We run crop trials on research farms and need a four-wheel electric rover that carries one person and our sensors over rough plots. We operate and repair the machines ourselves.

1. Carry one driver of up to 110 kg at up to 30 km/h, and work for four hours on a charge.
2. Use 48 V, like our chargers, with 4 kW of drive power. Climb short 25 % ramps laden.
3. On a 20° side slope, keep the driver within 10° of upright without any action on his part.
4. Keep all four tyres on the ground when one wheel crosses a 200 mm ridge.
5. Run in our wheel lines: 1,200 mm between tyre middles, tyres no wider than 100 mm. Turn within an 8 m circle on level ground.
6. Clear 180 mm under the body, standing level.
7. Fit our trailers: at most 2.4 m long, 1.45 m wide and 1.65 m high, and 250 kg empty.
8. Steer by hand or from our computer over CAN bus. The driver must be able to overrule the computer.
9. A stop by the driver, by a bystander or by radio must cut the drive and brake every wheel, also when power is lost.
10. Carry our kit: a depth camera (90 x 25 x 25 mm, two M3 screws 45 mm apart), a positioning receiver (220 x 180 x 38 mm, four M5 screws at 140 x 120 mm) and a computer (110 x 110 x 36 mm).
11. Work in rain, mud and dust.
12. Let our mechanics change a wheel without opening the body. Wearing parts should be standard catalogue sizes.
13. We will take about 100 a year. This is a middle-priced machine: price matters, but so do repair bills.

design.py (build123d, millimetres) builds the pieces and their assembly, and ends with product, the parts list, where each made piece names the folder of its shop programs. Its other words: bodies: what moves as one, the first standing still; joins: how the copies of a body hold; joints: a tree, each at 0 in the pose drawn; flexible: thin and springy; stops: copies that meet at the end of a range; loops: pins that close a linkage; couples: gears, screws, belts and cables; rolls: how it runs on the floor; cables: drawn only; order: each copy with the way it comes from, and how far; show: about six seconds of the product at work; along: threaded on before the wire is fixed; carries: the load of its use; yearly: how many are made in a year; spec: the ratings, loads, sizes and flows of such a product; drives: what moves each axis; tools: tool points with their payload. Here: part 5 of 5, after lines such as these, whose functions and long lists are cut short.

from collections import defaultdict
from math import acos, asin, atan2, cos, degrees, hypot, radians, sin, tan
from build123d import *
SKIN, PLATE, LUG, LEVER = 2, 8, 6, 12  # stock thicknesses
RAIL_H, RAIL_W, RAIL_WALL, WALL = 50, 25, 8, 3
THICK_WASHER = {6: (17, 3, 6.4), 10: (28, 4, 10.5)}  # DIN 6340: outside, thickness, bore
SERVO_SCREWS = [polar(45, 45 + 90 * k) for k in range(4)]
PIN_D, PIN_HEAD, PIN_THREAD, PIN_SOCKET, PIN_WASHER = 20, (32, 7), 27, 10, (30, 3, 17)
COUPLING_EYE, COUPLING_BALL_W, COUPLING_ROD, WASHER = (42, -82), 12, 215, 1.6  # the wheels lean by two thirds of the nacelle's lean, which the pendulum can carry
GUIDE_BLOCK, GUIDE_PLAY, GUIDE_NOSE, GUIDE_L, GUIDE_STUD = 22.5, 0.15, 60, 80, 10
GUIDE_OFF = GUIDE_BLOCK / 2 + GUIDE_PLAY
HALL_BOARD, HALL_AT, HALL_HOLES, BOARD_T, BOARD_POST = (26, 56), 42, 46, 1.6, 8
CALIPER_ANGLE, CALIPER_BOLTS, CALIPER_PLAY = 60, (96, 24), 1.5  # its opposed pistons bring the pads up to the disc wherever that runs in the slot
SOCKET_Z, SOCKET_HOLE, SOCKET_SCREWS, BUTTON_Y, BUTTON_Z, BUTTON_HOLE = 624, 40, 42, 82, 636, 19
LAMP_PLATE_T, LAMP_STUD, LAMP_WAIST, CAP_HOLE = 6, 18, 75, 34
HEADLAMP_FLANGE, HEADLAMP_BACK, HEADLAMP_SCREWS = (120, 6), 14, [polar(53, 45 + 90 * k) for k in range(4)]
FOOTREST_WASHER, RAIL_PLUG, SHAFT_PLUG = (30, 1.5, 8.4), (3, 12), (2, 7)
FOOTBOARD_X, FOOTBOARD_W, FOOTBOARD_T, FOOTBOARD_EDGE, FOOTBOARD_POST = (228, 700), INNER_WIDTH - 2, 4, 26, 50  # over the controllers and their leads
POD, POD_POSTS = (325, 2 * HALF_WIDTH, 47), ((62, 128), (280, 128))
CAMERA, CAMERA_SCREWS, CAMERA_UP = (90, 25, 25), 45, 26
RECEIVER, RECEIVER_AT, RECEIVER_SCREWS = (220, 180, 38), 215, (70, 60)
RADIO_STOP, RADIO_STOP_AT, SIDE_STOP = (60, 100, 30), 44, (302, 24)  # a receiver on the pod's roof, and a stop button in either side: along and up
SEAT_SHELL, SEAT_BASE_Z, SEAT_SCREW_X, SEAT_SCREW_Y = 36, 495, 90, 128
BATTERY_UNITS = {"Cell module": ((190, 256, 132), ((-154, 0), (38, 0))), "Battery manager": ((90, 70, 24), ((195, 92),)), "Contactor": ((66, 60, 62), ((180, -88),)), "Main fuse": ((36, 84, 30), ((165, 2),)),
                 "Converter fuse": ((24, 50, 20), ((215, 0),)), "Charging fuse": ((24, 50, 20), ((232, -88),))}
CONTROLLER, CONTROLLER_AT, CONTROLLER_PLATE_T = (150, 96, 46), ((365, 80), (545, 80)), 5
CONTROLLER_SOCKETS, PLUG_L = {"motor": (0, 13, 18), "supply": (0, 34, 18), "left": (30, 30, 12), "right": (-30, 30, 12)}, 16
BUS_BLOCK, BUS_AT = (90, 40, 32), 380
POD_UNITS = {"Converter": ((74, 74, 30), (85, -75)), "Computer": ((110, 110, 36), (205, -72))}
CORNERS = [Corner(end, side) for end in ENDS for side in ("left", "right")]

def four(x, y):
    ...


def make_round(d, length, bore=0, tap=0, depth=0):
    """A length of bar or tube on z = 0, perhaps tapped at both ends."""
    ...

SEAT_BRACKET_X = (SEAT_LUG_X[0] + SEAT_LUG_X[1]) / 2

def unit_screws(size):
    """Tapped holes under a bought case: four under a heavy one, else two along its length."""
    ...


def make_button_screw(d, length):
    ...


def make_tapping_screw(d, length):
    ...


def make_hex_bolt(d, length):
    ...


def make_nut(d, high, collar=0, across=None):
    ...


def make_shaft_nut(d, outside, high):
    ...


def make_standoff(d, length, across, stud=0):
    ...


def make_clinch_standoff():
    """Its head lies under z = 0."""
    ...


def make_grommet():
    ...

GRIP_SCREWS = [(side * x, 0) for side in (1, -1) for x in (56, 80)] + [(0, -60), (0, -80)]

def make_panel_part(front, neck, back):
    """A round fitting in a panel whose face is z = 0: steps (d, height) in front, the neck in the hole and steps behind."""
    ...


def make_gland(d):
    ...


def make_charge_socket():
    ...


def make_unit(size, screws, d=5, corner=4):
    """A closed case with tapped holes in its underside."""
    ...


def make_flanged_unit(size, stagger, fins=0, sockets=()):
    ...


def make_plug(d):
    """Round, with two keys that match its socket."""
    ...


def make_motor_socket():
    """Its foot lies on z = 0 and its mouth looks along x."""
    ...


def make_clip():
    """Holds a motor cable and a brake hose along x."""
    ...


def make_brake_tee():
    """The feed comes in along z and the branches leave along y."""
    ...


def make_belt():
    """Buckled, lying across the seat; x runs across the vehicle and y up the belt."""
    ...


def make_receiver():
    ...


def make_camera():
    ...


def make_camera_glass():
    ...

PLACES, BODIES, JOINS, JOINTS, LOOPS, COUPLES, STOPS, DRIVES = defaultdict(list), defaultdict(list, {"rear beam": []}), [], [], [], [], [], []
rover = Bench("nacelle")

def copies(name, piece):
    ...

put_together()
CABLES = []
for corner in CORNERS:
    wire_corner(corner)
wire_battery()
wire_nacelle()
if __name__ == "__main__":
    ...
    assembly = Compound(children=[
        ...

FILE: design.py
        *copies("Service switch", make_panel_part([(48, 8), (34, 18)], (22, 16), [(21, 26)])),  # Service switch
        *copies("Push button", make_panel_part([(30, 2), (24, 2), (16, 2)], (BUTTON_HOLE, 16), [(18, 14)])),  # Push button
        *copies("Panel nut M16", make_nut(16, 4, across=20)),  # Panel nut M16
        *copies("Panel nut M19", make_nut(19, 4, across=23)),  # Panel nut M19
        *copies("Panel nut M22", make_nut(22, 4, across=27)),  # Panel nut M22
        *copies("Panel nut M25", make_nut(25, 4, across=30)),  # Panel nut M25
        *copies("Power gland", make_gland(25)),  # Power gland
        *copies("Signal gland", make_gland(16)),  # Signal gland
        *copies("Vent plug", make_panel_part([(22, 8)], (16, 16), [])),  # Vent plug
        *copies("Grommet", make_grommet()),  # Grommet
        *copies("Charging socket", make_charge_socket()),  # Charging socket
        *copies("Cell module", make_unit(BATTERY_UNITS["Cell module"][0], unit_screws(BATTERY_UNITS["Cell module"][0]))),  # Cell module
        *copies("Battery manager", make_unit(BATTERY_UNITS["Battery manager"][0], unit_screws(BATTERY_UNITS["Battery manager"][0]))),  # Battery manager
        *copies("Contactor", make_unit(BATTERY_UNITS["Contactor"][0], unit_screws(BATTERY_UNITS["Contactor"][0]))),  # Contactor
        *copies("Main fuse", make_unit(BATTERY_UNITS["Main fuse"][0], unit_screws(BATTERY_UNITS["Main fuse"][0]))),  # Main fuse
        *copies("Converter fuse", make_unit(BATTERY_UNITS["Converter fuse"][0], unit_screws(BATTERY_UNITS["Converter fuse"][0]))),  # Converter fuse
        *copies("Charging fuse", make_unit(BATTERY_UNITS["Charging fuse"][0], unit_screws(BATTERY_UNITS["Charging fuse"][0]))),  # Charging fuse
        *copies("Converter", make_unit(POD_UNITS["Converter"][0], unit_screws(POD_UNITS["Converter"][0]))),  # Converter
        *copies("Computer", make_unit(POD_UNITS["Computer"][0], unit_screws(POD_UNITS["Computer"][0]))),  # Computer
        *copies("Radio stop", make_unit(RADIO_STOP, unit_screws(RADIO_STOP))),  # Radio stop
        *copies("Controller", make_flanged_unit(CONTROLLER, 30, 12, CONTROLLER_SOCKETS.values())),  # Controller
        *copies("Bus block", make_flanged_unit(BUS_BLOCK, 0)),  # Bus block
        *copies("Receiver", make_receiver()),  # Receiver
        *copies("Camera", make_camera()),  # Camera
        *copies("Camera glass", make_camera_glass()),  # Camera glass
        *copies("Board post M3x8", make_standoff(3, BOARD_POST, 5.5, stud=6)),  # Board post M3x8
        *copies("Board post M3x12", make_standoff(3, 12, 5.5)),  # Board post M3x12
        *copies("Pod post", make_standoff(5, POD[2] - SKIN, 8)),  # Pod post
        *copies("Footboard post", make_standoff(6, FOOTBOARD_POST, 10)),  # Footboard post
        *copies("Clinch standoff", make_clinch_standoff()),  # Clinch standoff
        *copies("Button screw M3x6", make_button_screw(3, 6)),  # Button screw M3x6
        *copies("Button screw M4x12", make_button_screw(4, 12)),  # Button screw M4x12
        *copies("Button screw M4x16", make_button_screw(4, 16)),  # Button screw M4x16
        *copies("Button screw M5x8", make_button_screw(5, 8)),  # Button screw M5x8
        *copies("Button screw M5x12", make_button_screw(5, 12)),  # Button screw M5x12
        *copies("Button screw M6x16", make_button_screw(6, 16)),  # Button screw M6x16
        *copies("Button screw M6x40", make_button_screw(6, 40)),  # Button screw M6x40
        *copies("Button screw M8x12", make_button_screw(8, 12)),  # Button screw M8x12
        *copies("Button screw M8x20", make_button_screw(8, 20)),  # Button screw M8x20
        *copies("Button screw M8x25", make_button_screw(8, 25)),  # Button screw M8x25
        *copies("Bolt M8x35", make_hex_bolt(8, 35)),  # Bolt M8x35
        *copies("Bolt M8x50", make_hex_bolt(8, 50)),  # Bolt M8x50
        *copies("Bolt M8x65", make_hex_bolt(8, 65)),  # Bolt M8x65
        *copies("Bolt M8x90", make_hex_bolt(8, 90)),  # Bolt M8x90
        *copies("Bolt M10x20", make_hex_bolt(10, 20)),  # Bolt M10x20
        *copies("Bolt M10x30", make_hex_bolt(10, 30)),  # Bolt M10x30
        *copies("Bolt M10x35", make_hex_bolt(10, 35)),  # Bolt M10x35
        *copies("Panel screw", make_tapping_screw(4.8, 13)),  # Panel screw
        *copies("Long panel screw", make_tapping_screw(4.8, 19)),  # Long panel screw
        *copies("Plate screw", make_tapping_screw(2.9, 9.5)),  # Plate screw
        *copies("Lock nut M4", make_nut(4, 3.2, 1.8)),  # Lock nut M4
        *copies("Lock nut M6", make_nut(6, 5.2, 1.8)),  # Lock nut M6
        *copies("Lock nut M8", make_nut(8, 6.8, 2.4)),  # Lock nut M8
        *copies("Lock nut M10", make_nut(10, 8.4, 3)),  # Lock nut M10
        *copies("Lock nut M16", make_nut(16, 14.8, 4.8)),  # Lock nut M16
        *copies("Thin nut M10", make_nut(10, 5)),  # Thin nut M10
        *copies("Axle nut", make_shaft_nut(24, 38, 10.5)),  # Axle nut
        *copies("Hinge nut", make_shaft_nut(30, 44, 11)),  # Hinge nut
        *copies("Thick washer M10", make_round(*THICK_WASHER[10])),  # Thick washer M10
        *copies("Thick washer M6", make_round(*THICK_WASHER[6])),  # Thick washer M6
        *copies("Washer M8", make_round(16, WASHER, 8.4)),  # Washer M8
        *copies("Large washer M8", make_round(*FOOTREST_WASHER)),  # Large washer M8
        *copies("Power plug", make_plug(18)),  # Power plug
        *copies("Motor socket", make_motor_socket()),  # Motor socket
        *copies("Signal plug", make_plug(12)),  # Signal plug
        *copies("Cable clip", make_clip()),  # Cable clip
        *copies("Brake tee", make_brake_tee()),  # Brake tee
        *copies("Lap belt", make_belt()),  # Lap belt
        *copies("Washer M10", make_round(20, 2, 10.5)),  # Washer M10
        *copies("Washer M16", make_round(*PIN_WASHER)),  # Washer M16
    ])

ALLOY, SHEET, PIN_STEEL = "aluminium 6061-T6", "aluminium 5052-H32", "alloy steel 42CrMo4"  # the steel is bought quenched and tempered, 750 MPa yield
BRIGHT, BLACK, RED = "anodised aluminium", "#17181a paint", "#c4161f paint"
COARSE = {3: 0.5, 4: 0.7, 5: 0.8, 6: 1, 8: 1.25, 10: 1.5}
SERVO_NAME = "right-angle hollow-shaft servo gear motor 48 V 200 W, planetary and bevel 36:1, back-drivable, 18 N m rated, 50 peak, locked in its driver to 18, with absolute encoder, driver and CAN bus, IP65"
ACTUATOR_NAME = "spring-applied tandem brake actuator, 40 bar, released by a 48 V 100 W motor, held off by a 12 V 6 W magnet, with through ports and a release screw, IP67"


def made(folder, material, finish):
    return {"folder": folder, "material": material, "finish": finish}


def bought(name, material, finish, grams, threads=None):
    return {"bought": name, "material": material, "finish": finish, "grams": grams, **({"threads": threads} if threads else {})}


def thread(d, start, end, male=False, pitch=None):
    return {"male": male, "d": d, "pitch": pitch or COARSE[d], "from": list(start), "to": list(end)}


def tapped(d, points, depth, z=0):
    return [thread(d, (x, y, z), (x, y, z + depth)) for x, y in points]


def scene(seconds, roll, steering=0, lean=0, sag=0, twist=0, bump=0):
    arms = {f"{c.name} suspension": sag + 1.35 * bump * (c.name == "front right") for c in CORNERS}
    return {"move": {"roll": roll, "steering": steering, "rear rock": lean, "front rock": lean + twist + bump, **arms}, "seconds": seconds}


product = {
    "name": "Farm rover",
    "yearly": 100,
    "pieces": {
        "Rail": made("rail", ALLOY, BRIGHT),
        "Hoop": made("hoop", ALLOY, BRIGHT),
        "Floor bar": made("floor_bar", ALLOY, BRIGHT),
        "Toe bar": made("toe_bar", ALLOY, BRIGHT),
        "Nose bar": made("nose_bar", ALLOY, BRIGHT),
        "Seam bar": made("seam_bar", ALLOY, BRIGHT),
        "Hoop foot bar": made("hoop_foot_bar", ALLOY, BRIGHT),
        "Hoop middle bar": made("hoop_middle_bar", ALLOY, BRIGHT),
        "Hoop upper bar": made("hoop_upper_bar", ALLOY, BRIGHT),
        "Front spine": made("front_spine", ALLOY, BRIGHT),
        "Rear spine": made("rear_spine", ALLOY, BRIGHT),
        "Tower tie": made("tower_tie", ALLOY, BRIGHT),
        "Tower post": made("tower_post", ALLOY, BRIGHT),
        "Dash bar": made("dash_bar", ALLOY, BRIGHT),
        "Actuator bar": made("actuator_bar", ALLOY, BRIGHT),
        "Hinge plate": made("hinge_plate", ALLOY, BRIGHT),
        "Shaft hanger": made("shaft_hanger", ALLOY, BRIGHT),
        "Seat lug": made("seat_lug", ALLOY, BRIGHT),
        "Beam hub": made("beam_hub", ALLOY, BLACK),
        "Half beam": made("half_beam", ALLOY, BLACK),
        "Clevis": made("clevis", ALLOY, BLACK),
        "Beam guide bracket": made("guide_bracket", ALLOY, BLACK),
        "Rear lamp bracket": made("rear_lamp_bracket", ALLOY, BLACK),
        "Hinge pin": made("hinge_pin", PIN_STEEL, "zinc steel"),
        "Spindle": made("spindle", PIN_STEEL, "zinc steel"),
        "Lock post": made("lock_post", PIN_STEEL, "zinc steel"),
        "Stay": made("stay", PIN_STEEL, "zinc steel"),
        "Footrest": made("footrest", ALLOY, BRIGHT),
        "Steering rod": made("steering_rod", ALLOY, "black anodised aluminium"),
        "Drop link": made("drop_link", ALLOY, "black anodised aluminium"),
        "Rock buffer": made("rock_buffer", "rubber EPDM", "black rubber"),
        "Shin buffer": made("shin_buffer", "rubber EPDM", "black rubber"),
        "Hinge spacer": made("hinge_spacer", "stainless steel 303", "stainless steel"),
        "Pivot spacer": made("pivot_spacer", "stainless steel 303", "stainless steel"),
        "Arm sleeve": made("arm_sleeve", "stainless steel 303", "stainless steel"),
        "Seal sleeve": made("seal_sleeve", "stainless steel 303", "stainless steel"),
        "Ball spacer": made("ball_spacer", PIN_STEEL, "zinc steel"),
        "Crush tube": made("crush_tube", "stainless steel 303", "stainless steel"),
        "Long crush tube": made("long_crush_tube", "stainless steel 303", "stainless steel"),
        "Knuckle spacer": made("knuckle_spacer", "stainless steel 303", "stainless steel"),
        "Spindle collar": made("spindle_collar", "stainless steel 303", "stainless steel"),
        "Hub ring": made("hub_ring", ALLOY, "polished aluminium"),
        "Toothed wheel": made("toothed_wheel", "steel C45", "blackened steel"),
        "Rear disc": made("rear_disc", "structural steel S355", BLACK),
        "Top lever": made("top_lever", "structural steel S355", BLACK),
        "Shaft lever": made("shaft_lever", "structural steel S355", BLACK),
        "Transfer shaft": made("transfer_shaft", PIN_STEEL, "chrome"),
        "Pinion": made("pinion", PIN_STEEL, "blackened steel"),
        "Column": made("column", PIN_STEEL, "blackened steel"),
        "Column tube": made("column_tube", ALLOY, BLACK),
        "Dash": made("dash", ALLOY, BLACK),
        "Leg tube": made("leg_tube", ALLOY, RED),
        "Leg head": made("leg_head", ALLOY, RED),
        "Tilt housing": made("tilt_housing", ALLOY, RED),
        "Steering boss": made("steering_boss", ALLOY, RED),
        "Leg guide bracket": made("leg_guide_bracket", ALLOY, RED),
        "Left-hand mudguard": made("left_hand_mudguard", SHEET, BLACK),
        "Right-hand mudguard": made("right_hand_mudguard", SHEET, BLACK),
        "Knuckle": made("knuckle", ALLOY, BRIGHT),
        "Cheek": made("cheek", ALLOY, BRIGHT),
        "Pivot pin": made("pivot_pin", PIN_STEEL, "zinc steel"),
        "Arm pin": made("arm_pin", PIN_STEEL, "zinc steel"),

        "Front arm tube": made("front_arm_tube", ALLOY, BRIGHT),
        "Rear arm tube": made("rear_arm_tube", ALLOY, BRIGHT),
        "Pivot boss": made("pivot_boss", ALLOY, BRIGHT),
        "Axle boss": made("axle_boss", ALLOY, BRIGHT),
        "Shock lug": made("shock_lug", ALLOY, BRIGHT),
        "Caliper bracket": made("caliper_bracket", ALLOY, BRIGHT),
        "Wheel": made("wheel", "aluminium A356", "polished aluminium"),
        "Outer cover": made("outer_cover", "aluminium A356", BLACK),
        "Inner cover": made("inner_cover", "aluminium A356", BLACK),
        "Brake disc": made("brake_disc", "stainless steel 420", "stainless steel"),
        "Axle": made("axle", PIN_STEEL, "blackened steel"),
        "Stator carrier": made("stator_carrier", ALLOY, "aluminium"),
        "Hall board": made("hall_board", "FR4", "green plastic"),
        "Interlock board": made("interlock_board", "FR4", "green plastic"),
        "Cowl": made("cowl", SHEET, BLACK),
        "Belly": made("belly", SHEET, BLACK),
        "Nose plate": made("nose_plate", SHEET, BLACK),
        "Foot guard": made("foot_guard", SHEET, BLACK),
        "Footboard": made("footboard", SHEET, BLACK),
        "Seat bracket": made("seat_bracket", SHEET, BLACK),
        "Pod cover": made("pod_cover", SHEET, BLACK),
        "Battery tray": made("battery_tray", SHEET, BLACK),
        "Battery lid": made("battery_lid", SHEET, BLACK),
        "Lamp plate": made("lamp_plate", ALLOY, "#2c3036 paint"),
        "Controller plate": made("controller_plate", ALLOY, BLACK),
        "Battery back": made("battery_back", ALLOY, BLACK),
        "Battery front": made("battery_front", ALLOY, BLACK),
        "Battery gasket": made("battery_gasket", "foam", "black rubber"),
        "Battery pad": made("battery_pad", "foam", "black rubber"),
        "Top plate": made("top_plate", "acetal (POM)", "#e9e0d2 plastic"),
        "Tyre": bought("tubeless trials tyre 3.25-16", "rubber NR", "black rubber", 3900),
        "Valve": bought("snap-in tyre valve TR430 with cap", "rubber EPDM", "black rubber", 8),
        "Stator": bought("hub motor magnetics, 205 class, 48 V 1 kW, 85 N m peak, 48 slots, 46 magnets, 3 Hall sensors, thermistor", "electrical steel", "steel", 2900),
        "Stator winding": bought("hub motor magnetics, 205 class, 48 V 1 kW, 85 N m peak, 48 slots, 46 magnets, 3 Hall sensors, thermistor", "copper", "copper", 1500),
        "Rotor": bought("hub motor magnetics, 205 class, 48 V 1 kW, 85 N m peak, 48 slots, 46 magnets, 3 Hall sensors, thermistor", "steel", "steel", 1550),
        "Shaft seal": bought("rotary shaft seal 30 x 47 x 7, type A", "rubber NBR", "black rubber", 14),
        "Caliper": bought("two-piston hydraulic brake caliper for a 170 mm disc", "aluminium", "aluminium", 380, tapped(8, [(CALIPER_BOLTS[0], side * CALIPER_BOLTS[1]) for side in (-1, 1)], 18)),
        "Shock body": bought("air and oil shock absorber 190 x 40 with a 15 mm travel spacer, end stops and steel mounting sleeves, pumped to 2.2 kN at the front and 2.7 kN at the rear", "aluminium", "black anodised aluminium", 230),
        "Shock shaft": bought("air and oil shock absorber 190 x 40 with a 15 mm travel spacer, end stops and steel mounting sleeves, pumped to 2.2 kN at the front and 2.7 kN at the rear", "aluminium", "black anodised aluminium", 130),
        "Cable guide": bought("push-pull cable, 8 mm rods with adjustable ball eyes, 125 mm stroke, 900 N, swivel guides", "brass", "brass", 150, [thread(8, (GUIDE_OFF + LUG + GUIDE_PLAY, 0, 0), (GUIDE_BLOCK / 2 + LUG + 11, 0, 0), male=True)]),
        "Cable rod": bought("push-pull cable, 8 mm rods with adjustable ball eyes, 125 mm stroke, 900 N, swivel guides", "stainless steel", "stainless steel", 110),
        "Cable rod ball": bought("push-pull cable, 8 mm rods with adjustable ball eyes, 125 mm stroke, 900 N, swivel guides", "bearing steel", "chrome", 10),
        "Rod end": bought("maintenance-free male rod end, bore 10, shank M10 x 29, 14 kN", "zinc steel", "zinc steel", 37, [thread(10, (0, 0, 48), (0, 0, 19), male=True)]),
        "Rod end ball": bought("maintenance-free male rod end, bore 10, shank M10 x 29, 14 kN", "bearing steel", "chrome", 17),
        "Cardan yoke": bought("universal joint DIN 808 G, bore 14, 28 x 60", "steel", "steel", 80),
        "Cardan cross": bought("universal joint DIN 808 G, bore 14, 28 x 60", "steel", "steel", 20),
        "Bearing 32004 outer": bought("taper roller bearing 32004, 20 x 42 x 15, greased, with lip seal", "bearing steel 100Cr6", "ground steel", 34),
        "Bearing 32004 inner": bought("taper roller bearing 32004, 20 x 42 x 15, greased, with lip seal", "bearing steel 100Cr6", "ground steel", 66),
        "Bearing 32006 outer": bought("taper roller bearing 32006, 30 x 55 x 17, greased, with lip seal", "bearing steel 100Cr6", "ground steel", 56),
        "Bearing 32006 inner": bought("taper roller bearing 32006, 30 x 55 x 17, greased, with lip seal", "bearing steel 100Cr6", "ground steel", 114),
        "Bearing 6204 outer": {"bought": "BEARING 6204"},
        "Bearing 6204 inner": {"bought": "BEARING 6204"},
        "Bearing 6205 outer": {"bought": "BEARING 6205"},
        "Bearing 6205 inner": {"bought": "BEARING 6205"},
        "Small bush": bought("flanged plain bush 14 x 16 x 12, flange 22, plastic", "filled pa6 with solid lubricant", "dark grey plastic", 1.1),
        "Large bush": bought("flanged plain bush 20 x 23 x 21.5, flange 30, plastic", "filled pa6 with solid lubricant", "dark grey plastic", 3.8),
        "Wide bush": bought("flanged plain bush 30 x 34 x 26, flange 42, plastic", "filled pa6 with solid lubricant", "dark grey plastic", 9),
        "Circlip": {**bought("bore circlip DIN 472 52 x 2, groove 55 x 2.15", "spring steel", "blackened steel", 8.2), "flexible": True},
        "Key 8x7x18": bought("parallel key DIN6885 A 8 x 7 x 18, steel C45", "steel C45", "steel", 7),
        "Key 8x7x32": bought("parallel key DIN6885 A 8 x 7 x 32, steel C45", "steel C45", "steel", 13),
        "Shaft dowel": bought("hardened dowel pin 6 m6 x 45, steel, ISO 8734", "hardened steel", "ground steel", 10),
        "Spring pin 4x12": bought("slotted spring pin ISO 8752 4 x 12, heavy duty", "spring steel", "blackened steel", 0.8),
        "Spring pin 5x24": bought("slotted spring pin ISO 8752 5 x 24, heavy duty", "spring steel", "blackened steel", 2.4),
        "Spring pin 6x40": bought("slotted spring pin ISO 8752 6 x 40, heavy duty", "spring steel", "blackened steel", 5.8),
        "Seat": bought("bucket seat, quilted vinyl, four M8 inserts", "vinyl on foam and glass fibre", "#1c1c1e leather", 6500, tapped(8, [(SEAT_BRACKET_X + x, y) for x, y in four(SEAT_SCREW_X, SEAT_SCREW_Y)], 20, SEAT_BASE_Z)),
        "Steering wheel": bought("kart steering wheel 260 mm with 20 mm hub", "aluminium and foam", "black rubber", 750),
        "Brake lever": bought("hydraulic brake lever with master cylinder, parking lock and cut-out switch", "aluminium", "black anodised aluminium", 240, tapped(5, GRIP_SCREWS[:2], -12)),
        "Thumb throttle": bought("Hall thumb throttle 5 V with reverse, indicator and lamp switches, 12 V 5 A", "PA6", "black plastic", 90, tapped(5, GRIP_SCREWS[4:], -12)),
        "Steering servo": bought(SERVO_NAME, "aluminium", "aluminium", 2000, tapped(5, SERVO_SCREWS, 12)),
        "Steering servo output": bought(SERVO_NAME, "steel", "steel", 600),
        "Brake actuator": bought(ACTUATOR_NAME, "aluminium", "black anodised aluminium", 1800),
        "Headlamp": bought("LED headlamp 88 mm, 12 V 10 W", "aluminium", "chrome", 260, tapped(4, HEADLAMP_SCREWS, -HEADLAMP_FLANGE[1], -LAMP_PLATE_T)),
        "Headlamp lens": bought("LED headlamp 88 mm, 12 V 10 W", "PC", "clear", 25),
        "Indicator": bought("LED indicator 66 mm, 12 V 2 W, self-flashing", "ABS", "black plastic", 45, [thread(8, (0, 0, 0), (0, 0, -LAMP_STUD), male=True)]),
        "Indicator lens": bought("LED indicator 66 mm, 12 V 2 W, self-flashing", "acrylic", "#ff7a00 plastic", 25),
        "Tail lamp": bought("LED tail and stop lamp 66 mm, 12 V 2 W", "ABS", "black plastic", 45, [thread(8, (0, 0, 0), (0, 0, -LAMP_STUD), male=True)]),
        "Tail lamp lens": bought("LED tail and stop lamp 66 mm, 12 V 2 W", "acrylic", "#a01018 plastic", 25),
        "Reflector": bought("self-adhesive reflector 55 mm, red", "acrylic", "#7a1016 plastic", 15),
        "Left mirror": bought("round mirror 100 mm on M8 stalk, left", "ABS and steel", "black plastic", 260, [thread(8, (0, -20, 0), (0, -(RAIL_W + 12), 0), male=True)]),
        "Right mirror": bought("round mirror 100 mm on M8 stalk, right", "ABS and steel", "black plastic", 260, [thread(8, (0, 20, 0), (0, (RAIL_W + 12), 0), male=True)]),
        "Hinge cap": bought("domed rubber plug for a 34 mm hole", "rubber EPDM", "black rubber", 18),
        "Rail plug": bought("tube end plug for tube 50 x 25 x 8", "LDPE", "black plastic", 7),
        "Shaft plug": bought("tube end plug for tube 30 x 3", "LDPE", "black plastic", 4),
        "Axle grommet": bought("sealing bush for a 10 mm cable in a 13 mm bore", "rubber EPDM", "black rubber", 1.2),
        "Stop button": bought("emergency stop button 22 mm, 40 mm head, twist release, 2 NC, 10 A", "PA6", "red plastic", 60, [thread(22, (0, 0, 0), (0, 0, -16), male=True, pitch=1.5)]),
        "Key switch": bought("key switch 22 mm, off, run and sprung start, three poles, 60 V 10 A", "zinc", "chrome", 110, [thread(22, (0, 0, 0), (0, 0, -16), male=True, pitch=1.5)]),
        "Service switch": bought("battery service disconnect 60 V 250 A, sealed to IP67", "PA6", "red plastic", 160, [thread(22, (0, 0, 0), (0, 0, -16), male=True, pitch=1.5)]),
        "Push button": bought("sealed latching push button 19 mm, changeover, 12 V 5 A", "stainless steel", "stainless steel", 28, [thread(19, (0, 0, 0), (0, 0, -16), male=True, pitch=1)]),
        "Panel nut M16": bought("hex lock nut M16x1.5, 20 across flats, 4 high", "brass", "nickel", 5, [thread(16, (0, 0, 0), (0, 0, 4), pitch=1.5)]),
        "Panel nut M19": bought("hex lock nut M19x1, 23 across flats, 4 high", "brass", "nickel", 6, [thread(19, (0, 0, 0), (0, 0, 4), pitch=1)]),
        "Panel nut M22": bought("hex lock nut M22x1.5, 27 across flats, 4 high", "brass", "nickel", 7, [thread(22, (0, 0, 0), (0, 0, 4), pitch=1.5)]),
        "Panel nut M25": bought("hex lock nut M25x1.5, 30 across flats, 4 high", "brass", "nickel", 8, [thread(25, (0, 0, 0), (0, 0, 4), pitch=1.5)]),
        "Power gland": bought("cable gland M25x1.5, long thread, with a seal for its cables, IP68", "PA6", "black plastic", 12, [thread(25, (0, 0, 0), (0, 0, -16), male=True, pitch=1.5)]),
        "Signal gland": bought("cable gland M16x1.5, long thread, with a seal for its cables, IP68", "PA6", "black plastic", 8, [thread(16, (0, 0, 0), (0, 0, -16), male=True, pitch=1.5)]),
        "Vent plug": bought("membrane vent plug M16x1.5 with O-ring, IP68", "PA6", "black plastic", 5, [thread(16, (0, 0, 0), (0, 0, -16), male=True, pitch=1.5)]),
        "Grommet": bought("rubber grommet for a 32 mm hole, 26 mm bore, 2 mm panel", "rubber EPDM", "black rubber", 4),
        "Charging socket": bought("charging socket with flap, 60 V 20 A, with a pilot contact that its plug opens, IP65", "PA6", "black plastic", 70),
        "Cell module": bought("lithium-ion module 7S, 25.2 V 80 Ah, with thermistors", "lithium cells", "#2a5fa8 plastic", 15500, tapped(5, unit_screws(BATTERY_UNITS["Cell module"][0]), 12)),
        "Battery manager": bought("battery management unit 14S 200 A with protection, a separate 20 A charging port and fault contact", "aluminium", "aluminium", 300, tapped(5, unit_screws(BATTERY_UNITS["Battery manager"][0]), 12)),
        "Contactor": bought("main contactor 60 V 250 A with precharge, 12 V coil", "PA6", "black plastic", 430, tapped(5, unit_screws(BATTERY_UNITS["Contactor"][0]), 12)),
        "Main fuse": bought("slow fuse 80 V 125 A in holder", "PA6", "grey plastic", 120, tapped(5, unit_screws(BATTERY_UNITS["Main fuse"][0]), 12)),
        "Converter fuse": bought("fuse 80 V 5 A in a two-pole holder", "PA6", "grey plastic", 25, tapped(5, unit_screws(BATTERY_UNITS["Converter fuse"][0]), 12)),
        "Charging fuse": bought("fuse 80 V 20 A in holder", "PA6", "grey plastic", 25, tapped(5, unit_screws(BATTERY_UNITS["Charging fuse"][0]), 12)),
        "Converter": bought("DC converter 48 V to 12 V, 10 A, fused, IP67", "aluminium", "aluminium", 300, tapped(5, unit_screws(POD_UNITS["Converter"][0]), 12)),
        "Computer": bought("fanless computer 12 V 25 W with CAN bus, IP65", "aluminium", "aluminium", 550, tapped(5, unit_screws(POD_UNITS["Computer"][0]), 12)),
        "Radio stop": bought("radio emergency stop receiver 12 V with hand sender, relay contact that opens on command and on loss of signal, inner aerial, IP67", "ABS", "black plastic", 250, tapped(5, unit_screws(RADIO_STOP), 12)),
        "Controller": bought("brushless motor controller 48 V, 50 A peak, regenerative, with motor thermistor input, CAN bus", "aluminium", "black anodised aluminium", 1050),
        "Bus block": bought("two-pole distribution block 250 A with six fused ways, potted, IP67", "PA6", "black plastic", 320),
        "Receiver": bought("satellite positioning, inertial and radio unit 12 V 5 W", "ASA", "light grey plastic", 900, tapped(5, four(*RECEIVER_SCREWS), 12)),
        "Camera": bought("stereo depth camera 90 x 25 x 25, USB 5 V", "aluminium", "aluminium", 66, tapped(3, [(side * CAMERA_SCREWS / 2, 0) for side in (-1, 1)], 6)),
        "Camera glass": bought("stereo depth camera 90 x 25 x 25, USB 5 V", "glass", "black plastic", 6),
        "Board post M3x8": bought("hexagon standoff M3 x 8, male-female, 5.5 across flats, brass", "brass", "nickel", 1.6, [thread(3, (0, 0, 0), (0, 0, -6), male=True), thread(3, (0, 0, 8), (0, 0, 1.5))]),
        "Board post M3x12": bought("brass board pillar M3 x 12, tapped through", "brass", "nickel", 2, [thread(3, (0, 0, 12), (0, 0, 0))]),
        "Pod post": bought("hexagon standoff M5 x 45, female-female, 8 across flats, brass", "brass", "nickel", 14, [thread(5, (0, 0, 45), (0, 0, 0))]),
        "Footboard post": bought("hexagon standoff M6 x 50, female-female, 10 across flats, steel", "steel", "zinc steel", 25, [thread(6, (0, 0, FOOTBOARD_POST), (0, 0, 0))]),
        "Clinch standoff": bought("self-clinching standoff M4 x 4, through thread, steel", "steel", "zinc steel", 0.7, [thread(4, (0, 0, 4), (0, 0, -0.8))]),
        "Button screw M3x6": {"bought": "ISO7380 M3x6", "finish": "zinc steel"},
        "Button screw M4x12": {"bought": "ISO7380 M4x12", "finish": "zinc steel"},
        "Button screw M4x16": {"bought": "ISO7380 M4x16", "finish": "zinc steel"},
        "Button screw M5x8": {"bought": "ISO7380 M5x8", "finish": "zinc steel"},
        "Button screw M5x12": {"bought": "ISO7380 M5x12", "finish": "zinc steel"},
        "Button screw M6x16": {"bought": "ISO7380 M6x16", "finish": "zinc steel"},
        "Button screw M6x40": {"bought": "ISO7380 M6x40", "finish": "zinc steel"},
        "Button screw M8x12": {"bought": "ISO7380 M8x12", "finish": "zinc steel"},
        "Button screw M8x20": {"bought": "ISO7380 M8x20", "finish": "zinc steel"},
        "Button screw M8x25": {"bought": "ISO7380 M8x25", "finish": "zinc steel"},
        "Bolt M8x35": {"bought": "ISO4017 M8x35"},
        "Bolt M8x50": {"bought": "ISO4017 M8x50"},
        "Bolt M8x65": {"bought": "ISO4017 M8x65"},
        "Bolt M8x90": {"bought": "ISO4017 M8x90"},
        "Bolt M10x20": {"bought": "ISO4017 M10x20"},
        "Bolt M10x30": {"bought": "ISO4017 M10x30"},
        "Bolt M10x35": {"bought": "ISO4017 M10x35"},
        "Panel screw": {"bought": "TAPPING 4.8x13"},
        "Long panel screw": {"bought": "TAPPING 4.8x19"},
        "Plate screw": {"bought": "TAPPING 2.9x9.5"},
        "Lock nut M4": {"bought": "ISO10511 M4"},
        "Lock nut M6": {"bought": "ISO7040 M6"},
        "Lock nut M8": {"bought": "ISO7040 M8"},
        "Lock nut M10": {"bought": "ISO7040 M10"},
        "Lock nut M16": {"bought": "ISO10511 M16x1.5"},
        "Thin nut M10": {"bought": "ISO4035 M10"},
        "Axle nut": bought("self-locking slotted shaft nut M24x1.5, 38 x 10.5", "steel", "zinc steel", 46, [thread(24, (0, 0, 0), (0, 0, 10.5), pitch=1.5)]),
        "Hinge nut": bought("self-locking slotted shaft nut M30x1.5, 44 x 11", "steel", "zinc steel", 60, [thread(30, (0, 0, 0), (0, 0, 11), pitch=1.5)]),
        "Thick washer M10": bought("hardened clamping washer DIN 6340 for M10, 28 x 4", "hardened steel", "blackened steel", 16.6),
        "Thick washer M6": bought("hardened clamping washer DIN 6340 for M6, 17 x 3", "hardened steel", "blackened steel", 4.6),
        "Washer M8": {"bought": "ISO7089 M8"},
        "Large washer M8": bought("large washer M8, 30 x 1.5, zinc steel", "steel", "zinc steel", 7.7),
        "Power plug": bought("keyed round power plug 18 mm, 60 V 60 A, with signal pins, IP67", "PA6", "orange plastic", 22),
        "Motor socket": bought("keyed round cable socket 18 mm, 60 V 60 A, with signal pins, IP67, on a taped foot", "PA6", "black plastic", 28),
        "Signal plug": bought("keyed round signal plug 12 mm, 8 poles, IP67", "PA6", "black plastic", 8),
        "Cable clip": bought("twin clip for 10 and 5 mm lines, on acrylic foam tape", "PA6", "black plastic", 2),
        "Brake tee": bought("brake line tee, M10 x 1 ports, with fixing lug", "brass", "brass", 45),
        "Lap belt": bought("two-point lap belt, 48 mm, with buckle", "fabric", "#222224 fabric", 380),
        "Washer M10": {"bought": "ISO7089 M10"},
        "Washer M16": {"bought": "ISO7089 M16"},
    },
    "bodies": dict(BODIES),
    "joins": JOINS,
    "joints": JOINTS,
    "stops": STOPS,
    "loops": LOOPS,
    "couples": COUPLES,
    "drives": DRIVES,
    "tools": [{"on": "Seat-1", "at": [-40, 0, 750], "payload_kg": 110}],
    "rolls": {"along": [1, 0, 0], "wheels": [[f"{c.name} wheel", f"Tyre-{k + 1}"] for k, c in enumerate(CORNERS)]},
    "carries": [{"on": ["Seat-1"], "newtons": 1100}, {"on": ["Footboard-1"], "newtons": 1100}],
    "cables": CABLES,
    "order": rover.steps,
    "show": [
        scene(1, 600),
        scene(1.2, 1000, steering=110, lean=20, sag=1, twist=0.4),
        scene(1.8, 1700, steering=-110, lean=-20, sag=1, twist=-0.4),
        scene(1, 2100, steering=70, lean=-12, sag=0.8, twist=1.3),
        scene(0.8, 2400, bump=4),
        scene(0.6, 2600),
    ],
    "spec": {"size": [2140, 1300, 1458], "grams": 234000, "volts": 48, "watts": 4000, "run_hours": 4,  # four hours at a quarter of that power
             "loads": [{"joint": "steering", "newton_metres": 47}, {"on": "Footrest-1", "newtons": 700, "way": [1, 0, 0]}]},
}
